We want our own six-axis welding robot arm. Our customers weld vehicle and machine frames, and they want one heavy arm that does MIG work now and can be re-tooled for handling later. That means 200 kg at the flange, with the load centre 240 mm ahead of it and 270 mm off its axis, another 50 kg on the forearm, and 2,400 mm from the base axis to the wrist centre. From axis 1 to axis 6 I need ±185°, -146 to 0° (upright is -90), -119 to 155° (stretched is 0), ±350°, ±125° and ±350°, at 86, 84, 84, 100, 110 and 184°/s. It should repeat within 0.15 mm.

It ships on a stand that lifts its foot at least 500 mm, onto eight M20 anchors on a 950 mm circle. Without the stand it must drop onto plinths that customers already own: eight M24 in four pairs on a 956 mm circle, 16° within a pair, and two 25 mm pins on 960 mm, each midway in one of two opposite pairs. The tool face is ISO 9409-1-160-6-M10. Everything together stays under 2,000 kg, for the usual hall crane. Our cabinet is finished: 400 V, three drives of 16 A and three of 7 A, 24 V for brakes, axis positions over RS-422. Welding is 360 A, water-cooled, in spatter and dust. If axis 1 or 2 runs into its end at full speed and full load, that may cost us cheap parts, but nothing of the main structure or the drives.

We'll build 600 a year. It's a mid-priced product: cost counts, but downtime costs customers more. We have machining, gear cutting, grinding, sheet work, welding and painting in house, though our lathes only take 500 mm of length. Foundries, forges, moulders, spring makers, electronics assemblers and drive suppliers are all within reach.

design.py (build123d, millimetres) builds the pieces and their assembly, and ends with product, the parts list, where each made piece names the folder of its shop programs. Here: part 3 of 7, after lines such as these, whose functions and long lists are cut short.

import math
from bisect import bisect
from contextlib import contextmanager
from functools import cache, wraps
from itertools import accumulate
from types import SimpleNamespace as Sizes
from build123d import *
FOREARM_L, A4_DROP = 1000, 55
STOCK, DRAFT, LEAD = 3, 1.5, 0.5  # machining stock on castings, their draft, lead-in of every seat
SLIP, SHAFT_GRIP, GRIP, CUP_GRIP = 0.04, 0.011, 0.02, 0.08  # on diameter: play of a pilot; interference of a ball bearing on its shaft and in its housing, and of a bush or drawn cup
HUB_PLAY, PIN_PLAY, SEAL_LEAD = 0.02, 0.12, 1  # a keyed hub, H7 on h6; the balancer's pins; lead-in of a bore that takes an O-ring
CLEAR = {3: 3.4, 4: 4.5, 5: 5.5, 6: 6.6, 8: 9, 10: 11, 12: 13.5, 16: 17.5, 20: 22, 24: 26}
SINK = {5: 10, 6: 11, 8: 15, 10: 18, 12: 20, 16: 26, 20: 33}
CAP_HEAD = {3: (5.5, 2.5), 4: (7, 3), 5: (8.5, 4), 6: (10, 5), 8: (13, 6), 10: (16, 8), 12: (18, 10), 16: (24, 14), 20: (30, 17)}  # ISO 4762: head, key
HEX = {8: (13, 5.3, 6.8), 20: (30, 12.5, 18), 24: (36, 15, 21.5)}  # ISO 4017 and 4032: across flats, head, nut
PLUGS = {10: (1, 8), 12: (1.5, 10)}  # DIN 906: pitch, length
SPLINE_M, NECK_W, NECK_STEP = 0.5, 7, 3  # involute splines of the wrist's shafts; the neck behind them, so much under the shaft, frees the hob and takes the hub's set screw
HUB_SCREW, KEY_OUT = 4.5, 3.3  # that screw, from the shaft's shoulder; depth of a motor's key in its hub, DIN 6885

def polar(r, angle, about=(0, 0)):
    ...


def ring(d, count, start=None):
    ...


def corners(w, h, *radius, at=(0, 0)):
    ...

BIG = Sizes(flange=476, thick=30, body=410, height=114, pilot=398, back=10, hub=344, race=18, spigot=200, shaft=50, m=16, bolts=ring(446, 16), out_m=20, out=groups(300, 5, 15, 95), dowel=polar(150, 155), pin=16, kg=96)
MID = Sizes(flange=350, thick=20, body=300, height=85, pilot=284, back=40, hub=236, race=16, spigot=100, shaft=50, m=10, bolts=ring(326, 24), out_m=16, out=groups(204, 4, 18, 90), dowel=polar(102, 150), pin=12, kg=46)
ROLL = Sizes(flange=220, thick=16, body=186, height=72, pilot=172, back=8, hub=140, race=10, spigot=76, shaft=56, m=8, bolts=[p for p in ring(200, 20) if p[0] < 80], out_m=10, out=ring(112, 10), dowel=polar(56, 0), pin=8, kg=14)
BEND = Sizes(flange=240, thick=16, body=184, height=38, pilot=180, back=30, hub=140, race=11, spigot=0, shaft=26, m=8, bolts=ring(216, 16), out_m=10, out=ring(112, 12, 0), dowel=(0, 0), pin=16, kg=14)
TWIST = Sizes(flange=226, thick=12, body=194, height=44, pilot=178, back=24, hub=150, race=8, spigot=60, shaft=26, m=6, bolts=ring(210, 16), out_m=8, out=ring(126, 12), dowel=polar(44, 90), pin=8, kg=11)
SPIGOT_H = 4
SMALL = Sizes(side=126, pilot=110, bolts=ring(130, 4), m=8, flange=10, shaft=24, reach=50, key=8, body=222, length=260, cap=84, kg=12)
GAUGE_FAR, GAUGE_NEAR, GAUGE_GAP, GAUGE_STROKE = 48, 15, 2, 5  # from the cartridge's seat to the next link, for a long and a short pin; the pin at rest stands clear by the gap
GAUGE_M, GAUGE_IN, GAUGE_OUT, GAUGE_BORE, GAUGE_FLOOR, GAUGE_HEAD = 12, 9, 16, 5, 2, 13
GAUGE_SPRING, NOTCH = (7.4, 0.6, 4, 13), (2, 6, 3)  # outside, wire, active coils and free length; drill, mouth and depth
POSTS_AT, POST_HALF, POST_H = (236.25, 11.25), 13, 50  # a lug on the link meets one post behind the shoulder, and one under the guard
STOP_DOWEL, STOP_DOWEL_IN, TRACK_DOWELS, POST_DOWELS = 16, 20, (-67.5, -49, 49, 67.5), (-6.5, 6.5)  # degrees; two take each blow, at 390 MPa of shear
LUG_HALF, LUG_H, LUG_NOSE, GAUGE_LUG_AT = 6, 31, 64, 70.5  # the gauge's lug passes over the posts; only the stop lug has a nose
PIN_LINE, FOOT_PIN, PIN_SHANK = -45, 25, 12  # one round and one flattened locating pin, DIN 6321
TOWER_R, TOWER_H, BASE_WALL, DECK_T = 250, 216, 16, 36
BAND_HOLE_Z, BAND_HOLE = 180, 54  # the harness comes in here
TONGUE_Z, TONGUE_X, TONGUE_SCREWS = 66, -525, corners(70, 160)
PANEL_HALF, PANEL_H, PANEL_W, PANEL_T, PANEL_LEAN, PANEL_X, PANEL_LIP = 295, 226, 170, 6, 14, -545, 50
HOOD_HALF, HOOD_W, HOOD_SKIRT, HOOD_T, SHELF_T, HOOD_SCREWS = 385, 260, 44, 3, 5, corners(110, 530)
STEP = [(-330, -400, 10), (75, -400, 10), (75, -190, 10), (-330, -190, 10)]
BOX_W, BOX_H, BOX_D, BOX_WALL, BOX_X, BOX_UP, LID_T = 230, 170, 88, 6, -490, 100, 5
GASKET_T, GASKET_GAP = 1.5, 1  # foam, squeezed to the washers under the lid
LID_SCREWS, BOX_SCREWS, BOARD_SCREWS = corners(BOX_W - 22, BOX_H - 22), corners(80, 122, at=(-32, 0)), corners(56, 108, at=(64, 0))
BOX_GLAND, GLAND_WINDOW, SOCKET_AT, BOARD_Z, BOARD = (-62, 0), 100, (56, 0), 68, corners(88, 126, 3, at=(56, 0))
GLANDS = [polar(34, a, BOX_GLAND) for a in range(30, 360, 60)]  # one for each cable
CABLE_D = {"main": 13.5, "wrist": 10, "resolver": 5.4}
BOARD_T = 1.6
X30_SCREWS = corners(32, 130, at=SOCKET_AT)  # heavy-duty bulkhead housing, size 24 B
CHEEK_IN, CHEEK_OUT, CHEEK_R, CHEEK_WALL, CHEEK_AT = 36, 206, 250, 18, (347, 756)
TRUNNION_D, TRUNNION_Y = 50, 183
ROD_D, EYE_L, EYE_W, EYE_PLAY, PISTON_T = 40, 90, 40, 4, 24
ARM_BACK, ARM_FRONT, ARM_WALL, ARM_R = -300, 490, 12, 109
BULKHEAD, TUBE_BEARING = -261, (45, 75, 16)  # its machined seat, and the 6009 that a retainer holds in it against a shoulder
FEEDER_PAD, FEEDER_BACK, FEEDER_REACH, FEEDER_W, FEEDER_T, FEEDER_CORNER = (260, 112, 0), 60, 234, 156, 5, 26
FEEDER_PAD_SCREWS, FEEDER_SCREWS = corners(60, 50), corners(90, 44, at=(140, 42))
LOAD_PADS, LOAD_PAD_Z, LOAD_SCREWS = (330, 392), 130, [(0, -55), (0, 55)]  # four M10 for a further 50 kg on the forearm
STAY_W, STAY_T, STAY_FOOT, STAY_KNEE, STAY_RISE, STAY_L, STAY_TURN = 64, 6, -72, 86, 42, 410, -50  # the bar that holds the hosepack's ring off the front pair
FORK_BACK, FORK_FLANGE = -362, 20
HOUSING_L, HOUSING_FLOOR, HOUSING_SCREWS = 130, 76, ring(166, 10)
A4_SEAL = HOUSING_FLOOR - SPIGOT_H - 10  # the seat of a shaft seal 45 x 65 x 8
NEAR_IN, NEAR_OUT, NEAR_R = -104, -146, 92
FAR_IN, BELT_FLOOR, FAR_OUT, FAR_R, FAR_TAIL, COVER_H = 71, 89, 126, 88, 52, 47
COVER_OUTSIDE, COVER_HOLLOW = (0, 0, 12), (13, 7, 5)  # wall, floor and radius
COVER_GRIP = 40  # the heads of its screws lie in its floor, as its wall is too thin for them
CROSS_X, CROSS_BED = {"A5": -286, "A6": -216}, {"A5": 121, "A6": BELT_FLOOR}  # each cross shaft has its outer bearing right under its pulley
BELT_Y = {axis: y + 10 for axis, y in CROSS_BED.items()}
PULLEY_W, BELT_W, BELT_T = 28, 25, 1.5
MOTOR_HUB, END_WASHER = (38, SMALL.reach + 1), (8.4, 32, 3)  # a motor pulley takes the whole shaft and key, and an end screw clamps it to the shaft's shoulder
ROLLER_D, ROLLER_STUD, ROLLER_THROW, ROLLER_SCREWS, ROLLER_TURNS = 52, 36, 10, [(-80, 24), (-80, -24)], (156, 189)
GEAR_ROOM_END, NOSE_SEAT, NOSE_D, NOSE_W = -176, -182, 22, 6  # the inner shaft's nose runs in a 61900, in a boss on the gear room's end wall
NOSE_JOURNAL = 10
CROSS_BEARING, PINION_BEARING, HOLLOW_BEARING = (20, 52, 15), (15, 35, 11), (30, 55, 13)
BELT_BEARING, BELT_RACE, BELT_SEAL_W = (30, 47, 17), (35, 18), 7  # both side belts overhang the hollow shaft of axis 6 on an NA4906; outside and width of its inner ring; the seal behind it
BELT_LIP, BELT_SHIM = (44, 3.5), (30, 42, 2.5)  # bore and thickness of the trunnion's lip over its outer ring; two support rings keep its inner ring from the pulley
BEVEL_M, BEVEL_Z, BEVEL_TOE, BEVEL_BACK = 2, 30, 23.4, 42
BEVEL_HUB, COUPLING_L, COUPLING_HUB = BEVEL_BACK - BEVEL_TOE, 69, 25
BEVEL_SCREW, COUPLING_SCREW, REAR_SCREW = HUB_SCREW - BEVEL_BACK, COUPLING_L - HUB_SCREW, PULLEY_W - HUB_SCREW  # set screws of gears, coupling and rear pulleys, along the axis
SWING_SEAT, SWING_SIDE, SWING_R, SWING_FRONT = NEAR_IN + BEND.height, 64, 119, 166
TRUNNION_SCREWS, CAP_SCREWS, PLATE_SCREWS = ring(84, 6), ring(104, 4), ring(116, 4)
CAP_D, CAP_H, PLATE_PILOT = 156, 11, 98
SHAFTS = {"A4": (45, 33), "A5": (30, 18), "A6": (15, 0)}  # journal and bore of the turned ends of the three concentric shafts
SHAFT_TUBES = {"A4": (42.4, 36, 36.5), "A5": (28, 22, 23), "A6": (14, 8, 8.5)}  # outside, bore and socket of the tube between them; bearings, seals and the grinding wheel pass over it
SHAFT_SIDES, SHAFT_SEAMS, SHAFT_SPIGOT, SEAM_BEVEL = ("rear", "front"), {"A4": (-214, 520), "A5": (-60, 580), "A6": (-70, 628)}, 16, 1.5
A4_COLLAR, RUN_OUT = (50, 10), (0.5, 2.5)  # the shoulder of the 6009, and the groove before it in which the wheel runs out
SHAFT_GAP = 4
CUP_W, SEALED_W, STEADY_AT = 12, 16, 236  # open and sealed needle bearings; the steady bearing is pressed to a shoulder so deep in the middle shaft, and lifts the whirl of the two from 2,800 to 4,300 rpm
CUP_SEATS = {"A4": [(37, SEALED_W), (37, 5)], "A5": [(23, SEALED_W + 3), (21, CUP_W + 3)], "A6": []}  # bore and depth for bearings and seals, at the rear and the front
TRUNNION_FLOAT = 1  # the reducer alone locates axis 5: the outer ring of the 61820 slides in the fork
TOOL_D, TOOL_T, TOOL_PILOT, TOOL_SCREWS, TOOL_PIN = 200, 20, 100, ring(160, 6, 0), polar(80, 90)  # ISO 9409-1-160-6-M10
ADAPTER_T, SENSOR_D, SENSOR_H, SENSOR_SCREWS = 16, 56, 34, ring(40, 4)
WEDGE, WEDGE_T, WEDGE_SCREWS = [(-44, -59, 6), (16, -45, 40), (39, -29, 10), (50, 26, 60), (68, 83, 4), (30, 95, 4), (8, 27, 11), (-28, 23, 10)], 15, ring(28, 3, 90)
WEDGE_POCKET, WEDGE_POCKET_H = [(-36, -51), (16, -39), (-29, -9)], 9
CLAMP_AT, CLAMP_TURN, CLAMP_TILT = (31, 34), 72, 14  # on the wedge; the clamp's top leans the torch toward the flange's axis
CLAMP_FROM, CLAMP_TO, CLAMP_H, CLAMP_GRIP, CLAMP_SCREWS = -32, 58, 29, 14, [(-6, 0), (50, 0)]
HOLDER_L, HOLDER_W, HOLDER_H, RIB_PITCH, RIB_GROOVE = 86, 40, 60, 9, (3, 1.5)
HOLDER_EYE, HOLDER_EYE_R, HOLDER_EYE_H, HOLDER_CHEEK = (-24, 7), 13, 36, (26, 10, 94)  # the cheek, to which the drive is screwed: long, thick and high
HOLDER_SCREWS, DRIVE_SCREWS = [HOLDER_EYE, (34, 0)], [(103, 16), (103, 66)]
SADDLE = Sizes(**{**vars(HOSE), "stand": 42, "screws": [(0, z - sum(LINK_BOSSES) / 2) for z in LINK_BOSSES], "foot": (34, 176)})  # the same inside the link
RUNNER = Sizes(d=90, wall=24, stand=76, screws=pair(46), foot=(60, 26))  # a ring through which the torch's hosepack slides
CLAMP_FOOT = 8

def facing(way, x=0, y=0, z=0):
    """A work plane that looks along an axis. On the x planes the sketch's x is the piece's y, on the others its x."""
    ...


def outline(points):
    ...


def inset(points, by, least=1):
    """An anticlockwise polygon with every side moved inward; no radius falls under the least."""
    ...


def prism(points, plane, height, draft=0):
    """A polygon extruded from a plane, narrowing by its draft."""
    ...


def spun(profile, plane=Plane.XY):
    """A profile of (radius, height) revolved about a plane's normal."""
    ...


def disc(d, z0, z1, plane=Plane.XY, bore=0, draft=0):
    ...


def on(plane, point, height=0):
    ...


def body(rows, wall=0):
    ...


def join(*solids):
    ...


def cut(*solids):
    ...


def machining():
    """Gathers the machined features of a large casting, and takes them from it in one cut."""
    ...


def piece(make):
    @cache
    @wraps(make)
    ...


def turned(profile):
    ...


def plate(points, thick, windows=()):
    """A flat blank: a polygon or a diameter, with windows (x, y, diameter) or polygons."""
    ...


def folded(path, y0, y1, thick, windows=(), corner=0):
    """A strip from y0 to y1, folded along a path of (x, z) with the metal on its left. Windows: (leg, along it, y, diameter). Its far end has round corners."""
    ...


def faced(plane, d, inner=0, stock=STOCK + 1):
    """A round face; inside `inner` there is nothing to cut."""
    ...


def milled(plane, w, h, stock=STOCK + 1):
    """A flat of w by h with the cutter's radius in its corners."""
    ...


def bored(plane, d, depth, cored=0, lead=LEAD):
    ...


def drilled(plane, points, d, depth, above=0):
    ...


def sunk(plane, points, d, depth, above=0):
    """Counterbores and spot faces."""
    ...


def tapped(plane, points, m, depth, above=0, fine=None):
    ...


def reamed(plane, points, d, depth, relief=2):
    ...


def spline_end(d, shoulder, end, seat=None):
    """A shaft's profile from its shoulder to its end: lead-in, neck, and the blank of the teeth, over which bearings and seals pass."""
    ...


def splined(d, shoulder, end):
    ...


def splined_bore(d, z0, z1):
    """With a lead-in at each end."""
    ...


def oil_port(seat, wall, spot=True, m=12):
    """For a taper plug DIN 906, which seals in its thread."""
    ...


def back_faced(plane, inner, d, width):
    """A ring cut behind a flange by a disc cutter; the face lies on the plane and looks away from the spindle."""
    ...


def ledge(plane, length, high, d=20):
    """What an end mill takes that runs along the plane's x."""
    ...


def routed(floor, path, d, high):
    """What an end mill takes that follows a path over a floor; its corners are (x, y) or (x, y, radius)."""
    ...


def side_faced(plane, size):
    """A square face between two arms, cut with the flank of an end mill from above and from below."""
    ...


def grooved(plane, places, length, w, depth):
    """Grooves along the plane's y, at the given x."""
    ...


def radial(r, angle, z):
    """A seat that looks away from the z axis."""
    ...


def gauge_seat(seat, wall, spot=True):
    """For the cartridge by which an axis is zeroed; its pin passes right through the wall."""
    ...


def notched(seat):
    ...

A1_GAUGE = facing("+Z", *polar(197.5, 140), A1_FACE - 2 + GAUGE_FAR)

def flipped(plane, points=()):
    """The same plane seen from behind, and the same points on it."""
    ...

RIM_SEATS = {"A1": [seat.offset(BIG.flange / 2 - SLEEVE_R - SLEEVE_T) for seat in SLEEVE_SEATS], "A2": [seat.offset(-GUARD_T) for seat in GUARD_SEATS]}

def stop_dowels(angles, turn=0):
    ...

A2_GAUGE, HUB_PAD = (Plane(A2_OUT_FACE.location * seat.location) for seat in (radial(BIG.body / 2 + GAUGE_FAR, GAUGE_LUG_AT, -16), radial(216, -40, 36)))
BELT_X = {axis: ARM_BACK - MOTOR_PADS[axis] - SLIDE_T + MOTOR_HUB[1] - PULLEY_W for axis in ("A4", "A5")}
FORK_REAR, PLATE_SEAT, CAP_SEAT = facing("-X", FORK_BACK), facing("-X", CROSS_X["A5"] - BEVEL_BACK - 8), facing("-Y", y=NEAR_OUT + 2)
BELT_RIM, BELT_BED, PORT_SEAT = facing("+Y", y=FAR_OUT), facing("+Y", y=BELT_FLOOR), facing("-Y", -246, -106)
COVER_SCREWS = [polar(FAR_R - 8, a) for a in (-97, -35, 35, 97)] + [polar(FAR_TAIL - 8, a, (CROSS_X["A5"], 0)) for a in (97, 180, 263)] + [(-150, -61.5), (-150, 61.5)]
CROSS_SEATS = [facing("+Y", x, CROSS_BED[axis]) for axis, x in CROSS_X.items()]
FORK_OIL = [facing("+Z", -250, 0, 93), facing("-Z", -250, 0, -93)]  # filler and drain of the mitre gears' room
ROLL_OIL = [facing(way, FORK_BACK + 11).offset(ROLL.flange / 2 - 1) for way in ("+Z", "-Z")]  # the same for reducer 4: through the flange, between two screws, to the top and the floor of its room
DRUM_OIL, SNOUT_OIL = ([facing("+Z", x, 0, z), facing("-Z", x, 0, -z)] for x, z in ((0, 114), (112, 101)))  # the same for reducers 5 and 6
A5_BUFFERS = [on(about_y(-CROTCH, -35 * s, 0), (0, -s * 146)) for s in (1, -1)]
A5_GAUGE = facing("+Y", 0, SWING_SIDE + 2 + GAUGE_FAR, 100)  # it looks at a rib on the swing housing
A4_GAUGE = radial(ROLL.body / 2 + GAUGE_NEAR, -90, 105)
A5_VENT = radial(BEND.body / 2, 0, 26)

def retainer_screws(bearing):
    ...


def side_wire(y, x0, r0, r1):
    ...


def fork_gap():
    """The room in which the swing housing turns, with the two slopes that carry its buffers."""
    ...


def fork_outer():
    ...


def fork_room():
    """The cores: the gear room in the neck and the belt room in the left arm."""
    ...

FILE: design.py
@piece
def make_fork():
    with BuildPart() as fork, machining():
        add(fork_outer(), clean=False)
        cut(fork_gap(), *fork_room())
        faced(FORK_REAR, ROLL.flange + 8, 156)
        bored(FORK_REAR, ROLL.pilot, ROLL.back + 1, 124, SEAL_LEAD)
        bored(FORK_REAR.offset(-ROLL.back - 1), 134, PLATE_SEAT.origin.X - FORK_BACK - ROLL.back - 1, 88)
        bored(PLATE_SEAT, PLATE_PILOT, 9, 90)
        tapped(PLATE_SEAT, PLATE_SCREWS, 6, 14)
        reamed(facing("-X", NOSE_SEAT), [(0, 0)], NOSE_D, NOSE_W, relief=0)
        drilled(FORK_REAR, ROLL.bolts, CLEAR[ROLL.m], FORK_FLANGE + 3)
        back_faced(FORK_REAR.offset(-FORK_FLANGE), 185, ROLL.flange + 4, 4)
        milled(on(BELT_RIM, (-124, 0)), 440, 190)
        tapped(BELT_RIM, COVER_SCREWS, 5, 12)
        bored(BELT_BED.offset(2), 125, 15 + TRUNNION_FLOAT)
        bored(BELT_BED.offset(-13 - TRUNNION_FLOAT), 117, BELT_FLOOR - 13 - FAR_IN, lead=0)
        faced(CROSS_SEATS[0], CROSS_BEARING[1] + 27, stock=6)
        milled(CROSS_SEATS[1], CROSS_BEARING[1] + 16, CROSS_BEARING[1] + 27, 3)
        for seat in CROSS_SEATS:
            bored(seat, CROSS_BEARING[1], seat.origin.Y - BEVEL_BACK)
            drilled(seat.offset(BEVEL_BACK - seat.origin.Y), [(0, 0)], CROSS_BEARING[1] - 8, 8)
            tapped(seat, retainer_screws(CROSS_BEARING), 5, 11)
        for seat in FORK_OIL:
            oil_port(seat, 49)
        for seat in ROLL_OIL:
            oil_port(seat, 44, spot=False, m=10)
        sunk(BELT_BED, ROLLER_SCREWS, 18, 0, 3)
        tapped(BELT_BED, ROLLER_SCREWS, 6, 12)
        faced(CAP_SEAT, CAP_D + 2)
        sunk(CAP_SEAT, BEND.out, SINK[10], 11)
        drilled(CAP_SEAT, BEND.out, CLEAR[10], 44)
        reamed(CAP_SEAT, [BEND.dowel], BEND.pin, 44)
        tapped(CAP_SEAT, CAP_SCREWS, 5, 12)
        side_faced(facing("+Y", y=NEAR_IN), 160)
        faced(PORT_SEAT, 88, 50, 8)
        bored(PORT_SEAT, 62, 8, 54)
        for seat in A5_BUFFERS:
            tapped(seat, [(0, 0)], 6, 10)
        gauge_seat(A5_GAUGE, 16)
    return fork.part


def cover_form(wall, floor, radius):
    """The outside of the belt cover, or its hollow."""
    rim, x = FAR_OUT - STOCK, CROSS_X["A5"]
    with BuildPart() as cover:
        add(Solid.make_loft([side_wire(rim, x, FAR_TAIL - wall, FAR_R - wall), side_wire(FAR_OUT + COVER_H - floor, x, FAR_TAIL - wall - 2, FAR_R - wall - 2)], True))
        fillet(cover.faces().sort_by(Axis.Y)[-1].edges(), radius)
    return cover.part


@piece
def make_belt_cover():
    with BuildPart() as cover:
        add(cover_form(*COVER_OUTSIDE))
        cut(cover_form(*COVER_HOLLOW))
        milled(facing("-Y", -124, FAR_OUT), 440, 190)
        drilled(facing("-Y", y=FAR_OUT), COVER_SCREWS, CLEAR[5], COVER_GRIP + 1)
        sunk(BELT_RIM.offset(COVER_H), COVER_SCREWS, SINK[5], COVER_H - COVER_GRIP)
    return cover.part


A5_CASE, A6_CASE, TRUNNION_SEAT, PINION_BED = facing("-Y", y=SWING_SEAT), facing("+X", SWING_FRONT), facing("+Y", y=SWING_SIDE), facing("+X", BELT_FLOOR)


@cache
def swing_outer():
    with BuildPart() as swing:
        add(spun([(0, SWING_SEAT - STOCK), (SWING_R, SWING_SEAT - STOCK), (SWING_R - 6, SWING_SIDE - 14, 24), (58, SWING_SIDE - 1), (55, SWING_SIDE + STOCK), (0, SWING_SIDE + STOCK)], facing("+Y")))
        join(body([(30, -54, 44, -94, 94, 3), (66, -58, 52, -98, 98, 2.8), (102, -66, 66, -102, 102, 2.4), (140, -100, 100, -105, 105, 2)]))
        join(spun([(0, 132), (102, 134), (111, 138, 4), (111, 152), (TWIST.flange / 2, 155), (TWIST.flange / 2, SWING_FRONT + STOCK), (0, SWING_FRONT + STOCK)], facing("+X")))
        join(prism(corners(20, 30, 3), facing("+Z", 0, SWING_SIDE - 11.7, 50), 58, DRAFT))  # for the zero notch
    return swing.part


@cache
def swing_room():
    """The cores: the drum, less the boss of the pinion's bearings, and the snout."""
    drum = spun([(0, -130), (BEND.pilot / 2 - STOCK, -130), (BEND.pilot / 2 - STOCK, 40, 22), (32, 42), (32, 110), (0, 110)], facing("+Y")) - prism(corners(110, 64, 14, at=(23, 0)), facing("+X", 37), 80)
    drum += prism(corners(30, 12, at=(-22, 0)), facing("+X", 35), 5.5, 10)  # the way of the key to the pinion's set screw
    snout = spun([(0, BELT_FLOOR + 2), (30, BELT_FLOOR + 2), (31, BEND.pilot / 2 + 5), (44, BEND.pilot / 2 + 5, 6), (50, 128), (TWIST.pilot / 2 - STOCK, 136), (TWIST.pilot / 2 - STOCK, 230), (0, 230)], facing("+X"))
    return drum, snout.cut(*(disc(16, -35, 0, on(A5_CASE, bolt)) for bolt in (BEND.bolts[0], BEND.bolts[-1])))  # two bosses keep those holes out of the oil


@piece
def make_swing_housing():
    with BuildPart() as swing, machining():
        add(swing_outer(), clean=False)
        cut(*swing_room())
        faced(A5_CASE, BEND.flange + 4, BEND.pilot - 14, 24)
        bored(A5_CASE, BEND.pilot, BEND.back + 1, BEND.pilot - 8, SEAL_LEAD)
        tapped(A5_CASE, BEND.bolts, BEND.m, 26)
        faced(TRUNNION_SEAT, 118, 56)
        bored(TRUNNION_SEAT, 70, 25, 62)
        tapped(TRUNNION_SEAT, TRUNNION_SCREWS, 6, 14)
        faced(A6_CASE, TWIST.flange + 8, TWIST.pilot - 14)
        bored(A6_CASE, TWIST.pilot, TWIST.back + 1, TWIST.pilot - 8, SEAL_LEAD)
        tapped(A6_CASE, TWIST.bolts, TWIST.m, 15)
        faced(PINION_BED, 64, stock=7)
        bored(PINION_BED, 35, BELT_FLOOR - BEVEL_BACK)
        drilled(PINION_BED.offset(BEVEL_BACK - BELT_FLOOR), [(0, 0)], 29, 8)
        tapped(PINION_BED, retainer_screws(PINION_BEARING), 5, 11)
        for drum, snout in zip(DRUM_OIL, SNOUT_OIL):
            oil_port(drum, 29)
            oil_port(snout, 57)
        notched(A5_GAUGE.offset(-GAUGE_FAR))
    return swing.part

@piece
def make_wrist_housing():
    """Between arm and fork; the reducer of axis 4 stands on its floor. z = 0 is the arm's nose."""
    r, pilot, cup, seat = ARM_R, (130 - 0.18) / 2, ROLL.body / 2 + 2, ROLL.spigot / 2
    with BuildPart() as housing:
        turned([(56, -8), (pilot - 1, -8), (pilot, -7), (pilot, 0), (r - 0.6, 0), (r, 0.6), (r, HOUSING_L - 1), (r - 1, HOUSING_L), (cup + 1, HOUSING_L), (cup, HOUSING_L - 1), (cup, HOUSING_FLOOR),
                (seat + 1, HOUSING_FLOOR), (seat, HOUSING_FLOOR - 1), (seat, HOUSING_FLOOR - SPIGOT_H - 1), (33, A4_SEAL + 9), (32.5, A4_SEAL + 8), (32.5, A4_SEAL), (30, A4_SEAL), (30, 44), (56, 44)])
        floor = Plane.XY.offset(HOUSING_FLOOR)
        sunk(floor, HOUSING_SCREWS, SINK[10], 16)
        drilled(floor, HOUSING_SCREWS, CLEAR[10], HOUSING_FLOOR + 0.5)
        tapped(floor, ROLL.out, ROLL.out_m, 22)
        reamed(floor, [ROLL.dowel], ROLL.pin, 11)
        gauge_seat(A4_GAUGE, GAUGE_NEAR)
    return housing.part


A5_REAR = BELT_X["A5"]
DRIVE_ENDS = {"A4": (BELT_X["A4"], FOREARM_L + FORK_BACK - 24), "A5": (A5_REAR, FOREARM_L + CROSS_X["A5"] - BEVEL_TOE), "A6": (A5_REAR - SHAFT_GAP - COUPLING_HUB, FOREARM_L + CROSS_X["A6"] - BEVEL_TOE)}
DRIVE_HUBS = {"A4": (PULLEY_W, PULLEY_W), "A5": (PULLEY_W, BEVEL_HUB), "A6": (COUPLING_HUB, BEVEL_HUB)}  # from each end to its shoulder


def shaft_teeth(axis, k):
    """Diameter, shoulder and tip of the rear (0) or the front end (1)."""
    tip = DRIVE_ENDS[axis][k]
    return SHAFTS[axis][0], tip - (-1, 1)[k] * DRIVE_HUBS[axis][k], tip


def shaft_end(axis, k):
    """The profile of that end, from its shoulder round to the bore or the axis."""
    (d, bore), tip, out = SHAFTS[axis], DRIVE_ENDS[axis][k], (-1, 1)[k]
    *blank, chamfer = spline_end(*shaft_teeth(axis, k))
    if bore:
        seat, depth = CUP_SEATS[axis][k]
        return [*blank, chamfer, (seat / 2 + LEAD, tip), (seat / 2, tip - out * LEAD), (seat / 2, tip - out * depth), (bore / 2, tip - out * depth)]
    r, journal, shoulder, nose = (d - NECK_STEP) / 2, NOSE_JOURNAL / 2, FOREARM_L + NOSE_SEAT - 0.3, FOREARM_L + NOSE_SEAT + NOSE_W
    return [*blank, (r, tip), (r, shoulder), (journal, shoulder), (journal, nose - LEAD), (journal - LEAD, nose), (0, nose)] if k else [*blank, chamfer, (0, tip)]


def shaft_joint(axis, k):
    """The profile of that end from its spigot, over the seam, up to its journal."""
    (d, bore), (tube, _, socket), seam, out = SHAFTS[axis], SHAFT_TUBES[axis], SHAFT_SEAMS[axis][k], (-1, 1)[k]
    spigot, land, r = (socket + GRIP) / 2, tube / 2, d / 2
    points = [(bore / 2, -SHAFT_SPIGOT), (spigot - LEAD, -SHAFT_SPIGOT), (spigot, LEAD - SHAFT_SPIGOT), (spigot, 0), (land - SEAM_BEVEL, 0), (land, SEAM_BEVEL), (land, 8)]
    if (axis, k) == ("A4", 0):
        (collar, wide), (deep, groove), shoulder = A4_COLLAR, RUN_OUT, seam - BULKHEAD - TUBE_BEARING[2]
        points += [(collar / 2, shoulder - wide), (collar / 2, shoulder), (r - deep, shoulder), (r - deep, shoulder + groove), (r, shoulder + groove)]
    else:
        points += [(r, 13)]
    return [(radius, seam + out * along) for radius, along in points]


@piece
def make_drive_shaft(axis):
    """The tube between a shaft's two ends."""
    (d, bore, socket), seams = SHAFT_TUBES[axis], SHAFT_SEAMS[axis]
    with BuildPart() as tube:
        add(disc(d, *seams, bore=bore))
        for mouth in (facing("-Z", z=seams[0]), facing("+Z", z=seams[1])):
            if axis == "A4":
                cut(disc(socket, -SHAFT_SPIGOT - 2, 0, mouth))
            else:
                reamed(mouth, [(0, 0)], socket, SHAFT_SPIGOT + 2, relief=0)
    return tube.part


@piece
def make_shaft_end(axis, side):
    """The middle shaft's ball bearing is pressed on by a sleeve that stops on its tip.."""
    k, rear = SHAFT_SIDES.index(side), facing("-Z", z=DRIVE_ENDS[axis][0])
    with BuildPart() as end:
        turned((shaft_joint(axis, k) + shaft_end(axis, k))[::(-1, 1)[k]])
        splined(*shaft_teeth(axis, k))
        if (axis, side) == ("A5", "rear"):
            drilled(rear, [(0, 0)], 22, STEADY_AT - SEALED_W - 1)  # the steady bearing's way to its seat
            reamed(rear, [(0, 0)], 21, STEADY_AT, relief=0)
    return end.part


@piece
def make_bevel_shaft(d, bore, axis, bearing):
    """Bevel gear, two bearings against a collar on which the seal runs, then a pulley or gear."""
    seat, _, wide = bearing
    r, collar, hole, bed, end = seat / 2, seat / 2 + 2.5, bore / 2, CROSS_BED[axis], BELT_Y[axis] + PULLEY_W
    ends = (d, BEVEL_BACK, BEVEL_TOE), (d, BELT_Y[axis], end)
    with BuildPart() as shaft:
        turned([(hole, BEVEL_TOE), *spline_end(*ends[0], seat)[::-1], (r, BEVEL_BACK + wide), (collar, BEVEL_BACK + wide), (collar, bed - wide - 1), (collar - LEAD, bed - wide), (r, bed - wide), *spline_end(*ends[1], seat), (hole, end)])
        for end in ends:
            splined(*end)
    return shaft.part


BELT_SEAT = CROSS_BED["A6"] - HOLLOW_BEARING[2]  # where the collar of the hollow shaft ends
INNER_END, OUTER_END = BELT_Y["A6"] + PULLEY_W, BELT_Y["A5"] + PULLEY_W
A5_INPUT_ENDS = (SWING_SEAT + 2, OUTER_END + 2 * SLIP)


@piece
def make_a5_input_shaft():
    """From the outer belt through the swing housing to the reducer on the other side."""
    inner, outer = A5_INPUT_ENDS
    ends = (15, inner + PULLEY_W, inner), (15, outer - PULLEY_W, outer)
    with BuildPart() as shaft:
        turned([(0, inner), *spline_end(*ends[0])[::-1], *spline_end(*ends[1]), (0, outer)])
        for end in ends:
            splined(*end)
    return shaft.part


def keyed_bore(motor, z0, z1):
    reach = motor.shaft / 2 + KEY_OUT
    return [disc(motor.shaft + HUB_PLAY, z0, z1), prism(corners(reach, motor.key, at=(reach / 2, 0)), Plane.XY.offset(z0), z1 - z0)]


@piece
def make_bearing_plate():
    """Closes the fork's gear room and carries the hollow shaft of axis 5."""
    pilot = (PLATE_PILOT - SLIP) / 2
    with BuildPart() as lid:
        turned([(28, -8), (pilot - LEAD, -8), (pilot, LEAD - 8), (pilot, 0), (65, 0), (65, 7), (64, 8), (23.5, 8), (23.5, 5), (27.5, 5), (27.5, LEAD - 8)])
        drilled(Plane.XY.offset(8), PLATE_SCREWS, CLEAR[6], 8.5)
        drilled(Plane.XY.offset(8), ring(78, 4, 0), 10, 16.5)  # oil and air pass between the reducer and the mitre gears
    return lid.part


@piece
def make_trunnion():
    """The swing housing's left journal, which carries the hollow shaft of axis 6."""
    pilot, top = (70 - SLIP) / 2, BELT_FLOOR + 5
    small, large, step = BELT_BEARING[1] / 2, HOLLOW_BEARING[1] / 2, BEVEL_BACK + HOLLOW_BEARING[2]  # the step takes the bevel gear's thrust
    lip, under = BELT_LIP[0] / 2, BELT_SEAT + (BELT_RACE[1] + BELT_BEARING[2]) / 2
    boss, crown = large + 3, under + BELT_LIP[1]
    with BuildPart() as journal:
        turned([(large + LEAD, BEVEL_BACK), (pilot - LEAD, BEVEL_BACK), (pilot, BEVEL_BACK + LEAD), (pilot, SWING_SIDE), (49, SWING_SIDE), (50, SWING_SIDE + 1), (50, BELT_FLOOR), (53, BELT_FLOOR), (53, top - LEAD), (53 - LEAD, top),
                (boss, top), (boss, crown - LEAD), (boss - LEAD, crown), (lip, crown), (lip, under), (small, under), (small, step + SEAL_LEAD), (small + LEAD, step), (large, step), (large, BEVEL_BACK + LEAD)])
        sunk(Plane.XY.offset(top), TRUNNION_SCREWS, SINK[6], 7)
        drilled(Plane.XY.offset(top), TRUNNION_SCREWS, CLEAR[6], top - SWING_SIDE + 0.5)
    return journal.part


@piece
def make_retainer(bearing):
    with BuildPart() as ring_:
        plate(corners(bearing[1] + 14, bearing[1] + 25, bearing[1] / 2 + 4), 3, [(0, 0, bearing[1] - 6)] + [(*p, CLEAR[5]) for p in retainer_screws(bearing)])
    return ring_.part


@piece
def make_wrist_cap():
    r = CAP_D / 2
    with BuildPart() as cap:
        turned([(0, 0), (r, 0), (r, 4), (r - 16, CAP_H - 2, 30), (16, CAP_H, 600), (0, CAP_H)])
        sunk(Plane.XY.offset(CAP_H), CAP_SCREWS, SINK[5], CAP_H - 3)
        drilled(Plane.XY.offset(3), CAP_SCREWS, CLEAR[5], 3.5)
    return cap.part


@piece
def make_tool_flange():
    """z = 0 is the mounting face, ISO 9409-1-160-6-M10."""
    r, bore, seat = TOOL_D / 2, TOOL_PILOT / 2, TWIST.spigot / 2
    with BuildPart() as flange:
        turned([(seat + LEAD, -TOOL_T), (r - 6, -TOOL_T), (r - 6, -12), (r - 1, -12), (r, -11), (r, -1), (r - 1, 0), (bore + LEAD, 0), (bore, -LEAD), (bore, -8), (seat, -8), (seat, LEAD - TOOL_T)])
        sunk(Plane.XY, TWIST.out, SINK[8], 9)
        drilled(Plane.XY, TWIST.out, CLEAR[8], TOOL_T + 0.5)
        tapped(Plane.XY, TOOL_SCREWS, 10, TOOL_T + 3)
        reamed(Plane.XY, [TOOL_PIN], 10, 11)
        reamed(Plane.XY.offset(-8), [TWIST.dowel], TWIST.pin, 13)
        ledge(Plane((r - 0.5, 0, -6), (0, 0, 1), (1, 0, 0)), 15, 0.5, 1)  # the zero line of axis 6
    return flange.part


@piece
def make_gauge_cartridge():
    """M12 x 1 at both ends: the lower goes into the link, the upper takes the zeroing probe."""
    r, relief, bore = GAUGE_M / 2, GAUGE_M / 2 - 0.7, GAUGE_BORE / 2
    with BuildPart() as cartridge:
        turned([(bore, -GAUGE_IN), (relief, -GAUGE_IN), (r, 0.7 - GAUGE_IN), (r, -2), (relief, -2), (relief, 0), (9, 0), (9, 7), (relief, 7), (relief, 9), (r, 9), (r, GAUGE_OUT - 0.7), (relief, GAUGE_OUT), (bore, GAUGE_OUT)])
        sunk(Plane.XY.offset(GAUGE_OUT), [(0, 0)], 8, GAUGE_OUT - GAUGE_FLOOR)
        for side in (-1, 1):
            ledge(facing("+Z", 0, side * 18, -0.2), 12, 8)  # for a 16 spanner
    return cartridge.part


@piece
def make_gauge_pin(reach):
    """Its spring holds it back against its clip."""
    r, tip, groove, collar = (GAUGE_BORE - SLIP) / 2, GAUGE_GAP - reach, -GAUGE_IN - 0.7, GAUGE_FLOOR + GAUGE_STROKE
    with BuildPart() as pin:
        turned([(0, tip), (0.5, tip), (r, tip + r - 0.5), (r, groove), (2, groove), (2, groove + 0.9), (r, groove + 0.9), (r, collar), (2.9, collar), (2.9, GAUGE_HEAD), (3.9, GAUGE_HEAD), (3.9, GAUGE_OUT - LEAD), (3.9 - LEAD, GAUGE_OUT), (0, GAUGE_OUT)])
    return pin.part


def make_gauge_spring():
    outside, wire, *_ = GAUGE_SPRING
    with BuildPart() as spring:
        add(disc(outside, 0, GAUGE_HEAD - GAUGE_FLOOR, bore=outside - 2 * wire))
    return spring.part


# ---------------------------------------------------------------- boxes behind the base
PANEL_TOP = PANEL_HALF - PANEL_H * math.tan(math.radians(PANEL_LEAN))
BOX_SEATS = [Plane((BOX_X - PANEL_X, s * (PANEL_HALF - polar(BOX_UP, PANEL_LEAN)[1]), polar(BOX_UP, PANEL_LEAN)[0]), (1, 0, 0), (0, s * polar(1, PANEL_LEAN)[0], polar(1, PANEL_LEAN)[1])) for s in (-1, 1)]
PANEL_SCREWS, EARTH_AT = [(x + TONGUE_X - PANEL_X, y) for x, y in TONGUE_SCREWS], (-55, 180)
BOX_PORT = facing("-Y", -20, -BOX_H / 2 + 3.5, 44)


@piece
def make_connector_panel():
    """Built across: its x is the base's y."""
    half = [(PANEL_HALF, 0), (PANEL_TOP, PANEL_H), (PANEL_TOP + PANEL_LIP, PANEL_H)]
    slope, gland = math.dist(*half[:2]), PANEL_X - BOX_X - BOX_GLAND[0]
    with BuildPart() as panel:
        folded([(-x, z) for x, z in half[::-1]] + half, -PANEL_W / 2, PANEL_W / 2, PANEL_T,
               [(1, slope - BOX_UP, gland, GLAND_WINDOW), (3, BOX_UP, gland, GLAND_WINDOW)] + [(2, PANEL_HALF + y, -x, CLEAR[10]) for x, y in PANEL_SCREWS])
        for seat in BOX_SEATS:
            tapped(Plane(Rot(0, 0, -90) * seat.location), BOX_SCREWS, 6, PANEL_T + 2.5)
        tapped(Plane.XY.offset(PANEL_H + PANEL_T), [(y, x) for x, y in HOOD_SCREWS], 6, PANEL_T + 2.5)
        tapped(Plane.XY.offset(PANEL_T), [(EARTH_AT[1], -EARTH_AT[0])], 8, PANEL_T + 3)
    return panel.part


@piece
def make_panel_hood():
    """Open on the side of the motor socket, for the cabinet's plug."""
    with BuildPart() as hood:
        folded([(-HOOD_HALF, -HOOD_SKIRT), (-HOOD_HALF, 0), (HOOD_HALF, 0)], -HOOD_W / 2, HOOD_W / 2, HOOD_T, [(1, HOOD_HALF + y, x, 7.5) for x, y in HOOD_SCREWS])
    return hood.part


@piece
def make_hose_shelf():
    with BuildPart() as shelf:
        plate(STEP, SHELF_T, [(*p, 7.5) for p in HOOD_SCREWS[:2]])
    return shelf.part


BOX_RIM = facing("-Z", z=BOX_D + 2)


def box_outer():
    return prism(corners(BOX_W, BOX_H, 12), BOX_RIM, BOX_D + 4, DRAFT)


def box_room():
    with BuildPart() as room:
        add(prism(inset(corners(BOX_W, BOX_H, 14), BOX_WALL), BOX_RIM.offset(-1), BOX_D + 3 - 8, DRAFT))
        fillet(room.faces().sort_by(Axis.Z)[0].edges(), 3)
        cut(*(disc(19, -4, BOX_D, on(BOX_RIM, p), draft=-DRAFT) for p in LID_SCREWS), *(disc(8, BOARD_Z + 2, 0, on(Plane.XY, p), draft=-3) for p in BOARD_SCREWS))
        cut(prism(corners(38, 28, 8), facing("+Z", BOX_PORT.origin.X, BOX_PORT.origin.Y), BOX_PORT.origin.Z + 18, DRAFT))
    return room.part


@piece
def make_junction_box():
    rim, floor, posts = Plane.XY.offset(BOX_D), Plane.XY.offset(8), Plane.XY.offset(BOARD_Z)
    with BuildPart() as box:
        add(box_outer())
        cut(box_room())
        milled(facing("-Z"), BOX_W + 14, BOX_H + 14)
        drilled(facing("-Z"), BOX_SCREWS, CLEAR[6], 8.5)
        tapped(facing("-Z"), GLANDS, 20, 11.5, fine=1.5)
        milled(rim, BOX_W + 14, BOX_H + 14)
        tapped(rim, LID_SCREWS, 5, 11)
        sunk(posts, BOARD_SCREWS, 12, 0, 3)
        tapped(posts, BOARD_SCREWS, 3, 8)
        sunk(BOX_PORT, [(0, 0)], 32, 0, 3)
        tapped(BOX_PORT, [(0, 0)], 20, 17, fine=1.5)
    return box.part


@piece
def make_box_lid(socket):
    with BuildPart() as lid:
        plate(corners(BOX_W, BOX_H, 12), LID_T, [(*p, CLEAR[5]) for p in LID_SCREWS] + ([corners(36, 112, 3, at=SOCKET_AT)] if socket else []))
        if socket:
            tapped(Plane.XY.offset(LID_T), X30_SCREWS, 4, LID_T + 2)
    return lid.part


@piece
def make_lid_gasket():
    w, h, corner = BOX_W / 2 - BOX_WALL, BOX_H / 2 - BOX_WALL, 23
    window = [(a * x, b * y, 3) for a, b in ((-1, -1), (1, -1), (1, 1), (-1, 1)) for x, y in [(w, h - corner), (w - corner, h)][::a * b]]
    with BuildPart() as gasket:
        plate(corners(BOX_W, BOX_H, 12), GASKET_T, [(*p, 10.5) for p in LID_SCREWS] + [window])
    return gasket.part


def make_resolver_board():
    with BuildPart() as board:
        add(prism(BOARD, Plane.XY, BOARD_T))
        with Locations(*BOARD_SCREWS):
            Hole(1.6)
    return board.part


# ---------------------------------------------------------------- welding equipment
@piece
def make_torch_adapter():
    r, pilot = TOOL_D / 2, (TOOL_PILOT - SLIP) / 2
    face, back = Plane.XY.offset(ADAPTER_T), facing("-Z", z=-6)
    with BuildPart() as adapter:
        turned([(0, -6), (pilot - LEAD, -6), (pilot, LEAD - 6), (pilot, 0), (r - LEAD, 0), (r, LEAD), (r, ADAPTER_T - 1), (r - 1, ADAPTER_T), (0, ADAPTER_T)])
        sunk(face, TOOL_SCREWS, SINK[10], 10)
        drilled(face, TOOL_SCREWS, CLEAR[10], ADAPTER_T + 0.5)
        reamed(face, [TOOL_PIN], 10, ADAPTER_T + 1)
        sunk(back, SENSOR_SCREWS, SINK[6], 7)
        drilled(back, SENSOR_SCREWS, CLEAR[6], ADAPTER_T + 6.5)
    return adapter.part


CLAMP_SEAT = Plane((*CLAMP_AT, WEDGE_T), (*polar(1, CLAMP_TURN), 0), (0, 0, 1))
CLAMP_TOP = Pos(0, 0, CLAMP_H) * Rot(0, -CLAMP_TILT, 0)
RIBBED_SIDE = facing("-Y", y=HOLDER_W / 2).location  # clamp and holder are built lying on this side
ON_EDGE = Plane(RIBBED_SIDE.inverse())  # and this is then the plane that they stand on


@piece
def make_torch_wedge():
    top, pocket = Plane.XY.offset(WEDGE_T), inset(WEDGE_POCKET, 8)
    with BuildPart() as wedge:
        plate(WEDGE, WEDGE_T)
        routed(top.offset(-WEDGE_POCKET_H), pocket + pocket[:1], 16, WEDGE_POCKET_H)
        sunk(top, WEDGE_SCREWS, SINK[6], 7)
        drilled(top, WEDGE_SCREWS, CLEAR[6], WEDGE_T + 0.5)
        tapped(CLAMP_SEAT, CLAMP_SCREWS, 6, 12.5)
    return wedge.part


@piece
def make_torch_clamp():
    slope = math.tan(math.radians(CLAMP_TILT))
    high = CLAMP_H + CLAMP_TO * slope
    with BuildPart() as clamp:
        plate([(CLAMP_FROM, 0, 1), (CLAMP_TO, 0, 1), (CLAMP_TO, high, 1), (CLAMP_FROM, CLAMP_H + CLAMP_FROM * slope, 1)], HOLDER_W)
        routed(*flipped(Plane.XY.offset(8), [(22, 17), (42, 21)]), 20, 8)
        sunk(ON_EDGE.offset(high), CLAMP_SCREWS, SINK[6], high - CLAMP_GRIP)
        drilled(ON_EDGE.offset(CLAMP_GRIP), CLAMP_SCREWS, CLEAR[6], CLAMP_GRIP + 0.5)
        tapped(Plane(ON_EDGE.location * CLAMP_TOP), HOLDER_SCREWS, 6, 15)
    return clamp.part


@piece
def make_torch_holder():
    (x, y), (long, thick, high), cutter = HOLDER_EYE, HOLDER_CHEEK, 20
    nose, tail, r, wide = x - HOLDER_EYE_R - 2, HOLDER_L + long, cutter / 2, HOLDER_EYE_R + cutter / 2
    ribs = [RIB_PITCH * k for k in range(1, tail // RIB_PITCH)]
    with BuildPart() as holder:
        plate([(nose, 0, 1), (tail, 0, 3), (tail, high, 3), (HOLDER_L - 2, high, 1), (HOLDER_L - 2, HOLDER_H, r + 1), (-2, HOLDER_H, 1), (-2, HOLDER_EYE_H, r + 1), (nose, HOLDER_EYE_H, 1)], HOLDER_W)
        routed(Plane.XY.offset(thick), [(HOLDER_L + r, -12), (HOLDER_L + r, high + 2), (tail - 4, high + 2), (tail - 4, -2)], cutter, HOLDER_W - thick)  # the drive's seat
        routed(ON_EDGE.offset(HOLDER_H), [(HOLDER_L - r, -32), (HOLDER_L - r, 32)], cutter, high - HOLDER_H)
        routed(ON_EDGE.offset(HOLDER_EYE_H), [(-r, -32), (-r, 32)], cutter, HOLDER_H - HOLDER_EYE_H)
        routed(flipped(ON_EDGE.offset(HOLDER_EYE_H + 0.5))[0], [(-r, 32), (-r, wide - y), (x - wide, wide - y, wide), (x - wide, -y - wide - 1, wide), (x, -y - wide - 1)], cutter, HOLDER_EYE_H + 0.5)  # round the eye
        sunk(ON_EDGE.offset(HOLDER_H), HOLDER_SCREWS[1:], SINK[6], HOLDER_H - HOLDER_EYE_H)
        drilled(ON_EDGE.offset(HOLDER_EYE_H), HOLDER_SCREWS, CLEAR[6], HOLDER_EYE_H + 0.5)
        sunk(*flipped(Plane.XY, DRIVE_SCREWS), SINK[6], 6)
        drilled(*flipped(Plane.XY, DRIVE_SCREWS), CLEAR[6], thick + 0.5)
        grooved(facing("-Z", y=high / 2), ribs, high + 8, *RIB_GROOVE)
        grooved(ON_EDGE.offset(HOLDER_H), [at for at in ribs if at < HOLDER_L - cutter], HOLDER_W + 8, *RIB_GROOVE)
    return holder.part


@piece
def make_feeder_bracket():
    """x runs out from the arm's pad, y up and z ahead."""
    leg = FEEDER_BACK + 48
    with BuildPart() as bracket:
        folded([(0, leg), (0, 0), (FEEDER_REACH, 0)], -FEEDER_W / 2, FEEDER_W / 2, FEEDER_T, [(0, leg - FEEDER_BACK - z, y, CLEAR[8]) for z, y in FEEDER_PAD_SCREWS] + [(1, x, y, CLEAR[6]) for x, y in FEEDER_SCREWS], FEEDER_CORNER)
    return bracket.part


RUNNER_SEAT = Pos(STAY_KNEE, 0, 0) * Rot(0, -STAY_RISE, 0) * Pos(STAY_L, 0, 0) * Rot(0, 0, STAY_TURN) * Rot(180, 0, 0)


@piece
def make_hose_stay():
    """x runs across the forearm to its left."""
    path = [(STAY_FOOT, 0), (STAY_KNEE, 0), polar(STAY_L + STAY_W / 2, STAY_RISE, (STAY_KNEE, 0))]
    holes = [(0, y - STAY_FOOT, 0, CLEAR[10]) for _, y in LOAD_SCREWS] + [(1, *polar(x, STAY_TURN, (STAY_L, 0)), CLEAR[6]) for x, _ in RUNNER.screws]
    with BuildPart() as stay:
        folded(path, -STAY_W / 2, STAY_W / 2, STAY_T, holes, 16)
    return stay.part


# ---------------------------------------------------------------- standard parts
def hexagon(across, z0, z1, plane=Plane.XY):
    return prism(ring(across / math.cos(math.pi / 6), 6, 0), plane.offset(z0), z1 - z0)


def shank(m, length):
    return [(0, -length), (m / 2 - 0.6, -length), (m / 2, 0.6 - length), (m / 2, 0)]


def crowned_hexagon(across, high):
    rise = across * 0.062
    return hexagon(across, 0, high) & spun([(0, 0), (across / 2 - 0.01, 0), (across * 0.578, rise), (across * 0.578, high - rise), (across / 2 - 0.01, high), (0, high)])


@cache
def make_cap_screw(m, length):
    head, key = CAP_HEAD[m]
    with BuildPart() as screw:
        add(spun(shank(m, length) + [(head / 2, 0), (head / 2, 0.9 * m), (0.44 * head, m), (0, m)]))
        cut(hexagon(key, 0.45 * m, m))
    return screw.part


@cache
def make_sunk_screw(m, length):
    head = 1.12 * m
    with BuildPart() as screw:
        add(spun(shank(m, length)[:-1] + [(m / 2, m / 2 - head), (head, 0), (0, 0)]))
        cut(hexagon(CAP_HEAD[m][1] - 1, -0.4 * m, 0))
    return screw.part


@cache
def make_hex_bolt(m, length):
    with BuildPart() as bolt:
        add([crowned_hexagon(*HEX[m][:2]), spun(shank(m, length) + [(0, 0)])])
    return bolt.part


@cache
def make_nut(m):
    with BuildPart() as nut:
        add(crowned_hexagon(HEX[m][0], HEX[m][2]))
        Hole(m / 2)
    return nut.part


@cache
def make_stud(m, length):
    with BuildPart() as stud:
        add(spun(shank(m, length) + [(0, 0)]))
    return stud.part


@cache
def make_ring(bore, d, high):
    """A washer or bush; small bearings and lip seals are drawn so too"""
    with BuildPart() as ring_:
        add(disc(d, 0, high, bore=bore))
    return ring_.part


@cache
def make_flanged_bush():
    with BuildPart() as bush:
        add([disc(TRUNNION_D + 6 + CUP_GRIP, -24, 0, bore=TRUNNION_D), disc(76, 0, 2.5, bore=TRUNNION_D)])
    return bush.part


@cache
def make_dowel(d, length):
    with BuildPart() as dowel:
        Cylinder(d / 2, length, align=(Align.CENTER, Align.CENTER, Align.MIN))
        chamfer(dowel.edges().filter_by(GeomType.CIRCLE), 1)
    return dowel.part


def make_diamond_pin(d, length):
    """Its head bears only across x, the line to the pilot: it clocks the hub, and forgives their distance.."""
    stem, head, land, flank = (d + GRIP) / 2, (d - HUB_PLAY) / 2, d / 8, d / 3
    with BuildPart() as pin:
        add(spun([(0, 0), (stem - 1, 0), (stem, 1), (stem, length / 2), (head, length / 2), (head, length - 1), (head - 1, length), (0, length)]))
        cut(*(prism([(s * land, -d / 2), (s * d, -d / 2), (s * d, d / 2), (s * land, d / 2), (s * flank, 0)], Plane.XY.offset(length / 2), length) for s in (-1, 1)))
    return pin.part


@cache
def make_bearing_ring(bore, d, wide, outer):
    """The balls are one bead on the inner ring, and the interference of both seats is drawn on the rings"""
    r, play, bead = bore / 2 + 0.16 * (d - bore), 0.02 * outer, 0.08 * (d - bore)
    race = [(r + play, 0.3 * outer), (r + play, wide / 3 - play), (r + bead + play, wide / 3 - play), (r + bead + play, wide * 2 / 3 + play), (r + play, wide * 2 / 3 + play), (r + play, wide - 0.3 * outer)]
    land = d / 2 - 0.12 * (d - bore)
    with BuildPart() as ring_:
        add(spun(race + ([(land, wide - 0.3), (land, wide), ((d + GRIP) / 2, wide), ((d + GRIP) / 2, 0), (land, 0), (land, 0.3)] if outer else [((bore - SHAFT_GRIP) / 2, wide), ((bore - SHAFT_GRIP) / 2, 0)])))
    return ring_.part


@cache
def make_o_ring(pilot):
    with BuildPart() as seal:
        Torus(pilot / 2 - 1, 1.5)
    return seal.part


def hub_screw_seat(bore, z, m=5):
    """The head of a set screw, as long as it is thick, whose tip bears on the shaft."""
    return facing("+Y", 0, bore / 2 + m, z)


def neck_screw_seat(d, z):
    """Likewise in the neck of a splined shaft, where it stands behind the teeth and keeps the hub on its shoulder."""
    return hub_screw_seat(d - NECK_STEP, z)


def pulley_r(teeth):
    return teeth * 5 / (2 * math.pi) - 0.61


@cache
def make_pulley(teeth, bore, flanged, screw=None):
    """Splined, with a set screw; or without one, keyed on a motor."""
    r = pulley_r(teeth)
    with BuildPart() as pulley:
        add(disc(2 * r, 0, PULLEY_W))
        with BuildSketch(), PolarLocations(r, teeth):
            Rectangle(2.2, 2.7)
        extrude(amount=PULLEY_W, mode=Mode.SUBTRACT)
        if flanged:
            join(*(disc(2 * r + 5, z, z + 0.8, bore=2 * r - 6) for z in (0, PULLEY_W - 0.8)))
        if screw:
            cut(*splined_bore(bore, 0, PULLEY_W), disc(5, -7, r, neck_screw_seat(bore, screw)))
        else:
            join(disc(MOTOR_HUB[0], PULLEY_W, MOTOR_HUB[1]))
            cut(*keyed_bore(SMALL, 0, MOTOR_HUB[1]))
    return pulley.part


def belt_line(wheels):
    """Anticlockwise round circles (x, y, radius)."""
    spans = []
    for (*a, ra), (*b, rb) in zip(wheels, wheels[1:] + wheels[:1]):
        angle = math.degrees(math.atan2(b[1] - a[1], b[0] - a[0]) - math.acos((ra - rb) / math.dist(a, b)))
        spans.append(Edge.make_line(polar(ra, angle, a), polar(rb, angle, b)))
    return Wire([edge for one, other in zip(spans, spans[1:] + spans[:1]) for edge in (one, Edge.make_tangent_arc(one @ 1, one % 1, other @ 0))])


@cache
def make_belt(span, small, large, roller=None):
    """Its teeth aren't drawn"""
    def side(out):
        wheels = [(-span, 0, pulley_r(small) + out), (0, 0, pulley_r(large) + out)]
        if roller:
            wheels.insert(1 + (roller[1] > 0), (*roller, ROLLER_D / 2 + out))
        return belt_line(wheels)

    with BuildPart() as belt:
        extrude(Face(side(BELT_T), [side(0)]), BELT_W, dir=(0, 0, 1))
    return belt.part


ROLLER_H, ROLLER_GRIP, BELT_EDGE = INNER_END + 3 - BELT_FLOOR, 29, (PULLEY_W - BELT_W) / 2


@cache
def make_tension_roller(sleeve):
    """The eccentric stud, or the sleeve that runs on it; the screw stands at the origin."""
    middle, low = on(Plane.XY, (-ROLLER_THROW, 0)), BELT_Y["A6"] - BELT_FLOOR
    with BuildPart() as roller:
        if sleeve:
            add(disc(ROLLER_D, low + SLIP, low + PULLEY_W - SLIP, middle, ROLLER_STUD + SLIP))
        else:
            add([disc(14, 0, low - 2), disc(ROLLER_STUD + 4, low - 2, low, middle), disc(ROLLER_STUD, low, low + PULLEY_W, middle), hexagon(41, low + PULLEY_W, ROLLER_H, middle)])
            cut(disc(6.4, 0, ROLLER_H), disc(SINK[6], ROLLER_GRIP, ROLLER_H))
    return roller.part

@cache
def make_bevel_gear(bore):
    """A mitre gear with its apex at the origin; the flanks are involutes of the back cone."""
    r = BEVEL_M * BEVEL_Z / 2
    cone, hub = r * math.sqrt(2), 12.5 if bore < 20 else 21
    involute = lambda q: math.tan(a := math.acos(min(cone * math.cos(math.radians(20)) / q, 1))) - a
    flank = [(math.tan(math.pi / 4 + math.atan(h * BEVEL_M / cone)), math.degrees(((math.pi * BEVEL_M / 2 - 0.12) / (2 * cone) + involute(cone) - involute(cone + h * BEVEL_M)) * math.sqrt(2))) for h in (-1.25, -0.4, 0.3, 1)]
    teeth = [polar(q, k * 360 / BEVEL_Z + a) for k in range(BEVEL_Z) for q, a in [(q, -a) for q, a in flank] + flank[::-1]]
    with BuildPart() as gear:
        add(spun([(0, -BEVEL_BACK), (hub, -BEVEL_BACK), (hub, -r - 3), (r - 3, -r - 3), (r + 2, 2 - r), (23.5, -19.5), (19.6, -BEVEL_TOE), (0, -BEVEL_TOE)]))
        add(Solid.make_loft([Wire.make_polygon([(x * z, y * z, -z) for x, y in teeth]) for z in (50, 10)], True), mode=Mode.INTERSECT, clean=False)
        cut(*splined_bore(bore, -BEVEL_BACK, -BEVEL_TOE), disc(5, -7, 4, neck_screw_seat(bore, BEVEL_SCREW)))
    return gear.part


def make_coupling():
    """Fast on the drive shaft; the motor's greased shaft slides in it as the arm warms."""
    with BuildPart() as coupling:
        add([disc(44, 0, 43), disc(36, 43, COUPLING_L - SLIP)])
        cut(*keyed_bore(SMALL, 0, 43), *splined_bore(15, 43, COUPLING_L), disc(5, -7, 9, neck_screw_seat(15, COUPLING_SCREW)))
    return coupling.part


@cache
def make_buffer(wide, long, corner, high, m):
    with BuildPart() as buffer:
        add(prism(corners(wide, long, corner), Plane.XY, high))
        fillet(buffer.faces().sort_by(Axis.Z)[-1].edges(), 3)
        add(spun(shank(m, m + 2) + [(0, 0)]))
    return buffer.part


def make_set_screw(m, length):
    with BuildPart() as screw:
        add(spun(shank(m, length) + [(0, 0)]))
        cut(hexagon(m / 2, -0.4 * m, 0))
    return screw.part


@cache
def make_shaft_collar(bore, d, wide, m):
    with BuildPart() as collar:
        add(disc(d, 0, wide, bore=bore + SLIP))
        cut(disc(m, -m - 3, 1, hub_screw_seat(bore, wide / 2, m)))
    return collar.part


def make_oil_plug(m=12):
    with BuildPart() as plug:
        add(spun(shank(m, PLUGS[m][1]) + [(0, 0)]))  # its 1:16 taper, which seals in the thread, isn't drawn
        cut(hexagon(m / 2, -PLUGS[m][1] / 2, 0))
    return plug.part


def make_vent_plug():
    with BuildPart() as plug:
        add([crowned_hexagon(13, 10), spun(shank(8, 8) + [(0, 0)])])
    return plug.part


def make_foot_pin(flattened):
    """DIN 6321: the head is g6. The flattened one bears only across the line between the two."""
    r, stem = (FOOT_PIN - HUB_PLAY) / 2, (PIN_SHANK + GRIP) / 2
    with BuildPart() as pin:
        add(spun([(0, -10), (stem - LEAD, -10), (stem, LEAD - 10), (stem, 0), (r, 0), (r, 21), (r - 1, 25), (0, 25)]))
        if flattened:
            cut(*(prism([(s * 2.5, -r), (s * 20, -r), (s * 20, r), (s * 2.5, r), (s * 8, 0)], Plane.XY, 25) for s in (-1, 1)))
    return pin.part


@cache
def make_e_clip():
    with BuildPart() as clip:
        add(disc(9, 0, 0.7, bore=4))
        cut(prism(corners(5, 3.3, at=(2.5, 0)), Plane.XY, 0.7))
    return clip.part


def make_end_cap():
    with BuildPart() as cap:
        add(spun([(0, -5), (28, -5), (28, -7), (31 + CUP_GRIP / 2, -7), (31 + CUP_GRIP / 2, 0), (38, 0), (38, 4, 3), (0, 4)]))
    return cap.part


def make_rod_end():
    with BuildPart() as eye:
        add(disc(92, -EYE_W / 2, EYE_W / 2, facing("+Y"), TRUNNION_D))
        add([disc(38, 36, EYE_L, facing("-X")), disc(24, EYE_L, EYE_L + 38, facing("-X"))])
    return eye.part


def clamp_bore(size):
    """The conduit runs along y, turned on the foot and rising by the size's angles."""
    level, rise = polar(1, size.rise)
    return Plane((0, 0, size.stand), (*polar(1, size.turn), 0), (*polar(level, 90 + size.turn), rise))


def make_conduit_clamp(size):
    head, middle = Plane.XY.rotated((0, 0, size.turn)), clamp_bore(size)
    with BuildPart() as clamp:
        add(spun([(0, -size.wide / 2), (size.d / 2 + size.wall, -size.wide / 2, 3), (size.d / 2 + size.wall, size.wide / 2, 3), (0, size.wide / 2)], middle))
        join(prism(corners(*size.foot, 6), Plane.XY, CLAMP_FOOT), prism(corners(34, size.wide - 8), head, size.stand))
        if size.wall > 8:
            join(prism(corners(size.d + 2 * size.wall + 22, 22, 5), middle.offset(5 - size.wide / 2), size.wide - 10))  # hinge and latch
        cut(disc(size.d, -size.wide, size.wide, middle), *(disc(6 if size is SADDLE else CLEAR[6], 0, CLAMP_FOOT, on(Plane.XY, p)) for p in size.screws))
    return clamp.part


def make_hose_ring():
    with BuildPart() as runner:
        add(spun(corners(RUNNER.wall, RUNNER.wall + 6, RUNNER.wall / 2 - 1, at=((RUNNER.d + RUNNER.wall) / 2, 0)), facing("+Y", z=RUNNER.stand)))
        join(prism(corners(*RUNNER.foot, 6), Plane.XY, CLAMP_FOOT), prism(corners(32, 18, 4), Plane.XY, RUNNER.stand - RUNNER.d / 2 - 8))
        cut(*(disc(6, 0, CLAMP_FOOT, on(Plane.XY, p)) for p in RUNNER.screws))
    return runner.part


def make_gland(cable):
    """Its cap nut closes the seal on the jacket, and a spring ring on the bared screen."""
    with BuildPart() as gland:
        add([spun(shank(20, 8) + [(10, 20), (8, 24), (0, 24)]), hexagon(24, 0, 4), hexagon(24, 10, 20)])
        Hole(CABLE_D[cable] / 2)
    return gland.part


def make_grommet():
    r = BAND_HOLE / 2
    with BuildPart() as grommet:
        add(spun([(r - 4, -5), (r + 4, -5, 1), (r + 4, -2.8), (r, -2.8), (r, 0), (r + 4, 0), (r + 4, 2.2, 1), (r - 4, 2.2)]))
    return grommet.part


def make_motor_socket():
    with BuildPart() as socket:
        add([prism(corners(44, 142, 4, at=SOCKET_AT), Plane.XY, 5), prism(corners(42, 118, 5, at=SOCKET_AT), Plane.XY, 28), prism(corners(34, 104, at=SOCKET_AT), Plane.XY, -14)])
        cut(prism(corners(35, 110, 3, at=SOCKET_AT), Plane.XY.offset(16), 12), *(disc(CLEAR[4], 0, 5, on(Plane.XY, p)) for p in X30_SCREWS))
    return socket.part


def make_data_socket(blind=False):
    with BuildPart() as socket:
        add([disc(20, -9, 0), hexagon(25, 0, 5)])
        if not blind:
            add(disc(23, 5, 22, bore=19))
    return socket.part


# ---------------------------------------------------------------- reducers, bought whole; their teeth aren't drawn
def chamber(g):
    """Between the two main bearings."""
    return (g.height - 84, g.height - 22) if g.shaft == 50 else (18 - g.back, g.height - 22)


def reducer_holes(points, d, z0, z1):
    return [disc(d, z0, z1, on(Plane.XY, p)) for p in points]


def pilot_r(d):
    """A large pilot gets more play."""
    return (d - round(SLIP + d / 2400, 2)) / 2


CASE_NOTCHES = {"A1": A1_GAUGE.offset(-GAUGE_FAR - TOWER_H), "A2": radial(BIG.body / 2, GAUGE_LUG_AT, CHEEK_IN - A2_GAUGE.origin.Y), "A4": radial(ROLL.body / 2, 90, HOUSING_FLOOR + ROLL.height - A4_GAUGE.origin.Z)}
CASE_DOWELS = {"A1": stop_dowels(TRACK_DOWELS), "A2": [p for post in POSTS_AT for p in stop_dowels(POST_DOWELS, post)]}


def make_reducer_case(g, axis):
    low, high = chamber(g)
    pilot, seat, land, top = pilot_r(g.pilot), g.hub / 2 + g.race, g.hub / 2 + min(12, g.race - 3), g.height - 2
    with BuildPart() as case:
        add(spun([(seat, -g.back), (pilot - LEAD, -g.back), (pilot, LEAD - g.back), (pilot, -6), (pilot - 2.4, -6), (pilot - 2.4, -2), (pilot, -2), (pilot, 0), (g.flange / 2, 0), (g.flange / 2, g.thick, 2), (g.body / 2, g.thick), (g.body / 2, top, 2),
                  (seat, top), (seat, high), (land, high), (land, low), (seat, low)]))
        cut(*reducer_holes(g.bolts, g.m if g is ROLL else CLEAR[g.m], 0, g.thick))
        if g in (BIG, MID):
            add(reducer_holes(ring(2 * land, 40), 8, low + 1, high - 1), clean=False)  # ring pins
        if g is MID:
            add([hexagon(17, -2, 4, radial(g.body / 2, a, g.height - 24)) for a in (90, 270)], clean=False)  # oil plugs
        if g is BIG:
            cut(*(disc(6, -18, 1, seat) for seat in RIM_SEATS[axis]), *reducer_holes(CASE_DOWELS[axis], STOP_DOWEL, g.thick - STOP_DOWEL_IN, g.thick))
        if g is BEND:
            cut(disc(8, -g.race, 0, A5_VENT))
        if g is TWIST:
            cut(prism(corners(30, 1), radial(g.body / 2 - 0.5, 0, top), 1))  # the zero line of axis 6
        if axis in CASE_NOTCHES:
            notched(CASE_NOTCHES[axis])
    return case.part


def crank_places(g):
    post = math.hypot(*g.out[0]) - g.out_m
    return post, [polar(round((post + 23) / 2), math.degrees(math.atan2(*g.dowel[::-1])) + a) for a in (0, 120, 240)]


def posts(g, z0, z1, play=0):
    inner, cranks = crank_places(g)
    profile = Face(outline([(inner - play, z0), (g.hub / 2 - 4 + play, z0), (g.hub / 2 - 4 + play, z1), (inner - play, z1)]))
    return [Solid.revolve(Rot(0, 0, math.degrees(math.atan2(y, x)) + 24 - play) * (Plane.XZ * profile), 72 + 2 * play, Axis.Z) for x, y in cranks]


CARRIER_GRIPS = {"A2": 96, "A4": 62}  # these two are bolted through from behind
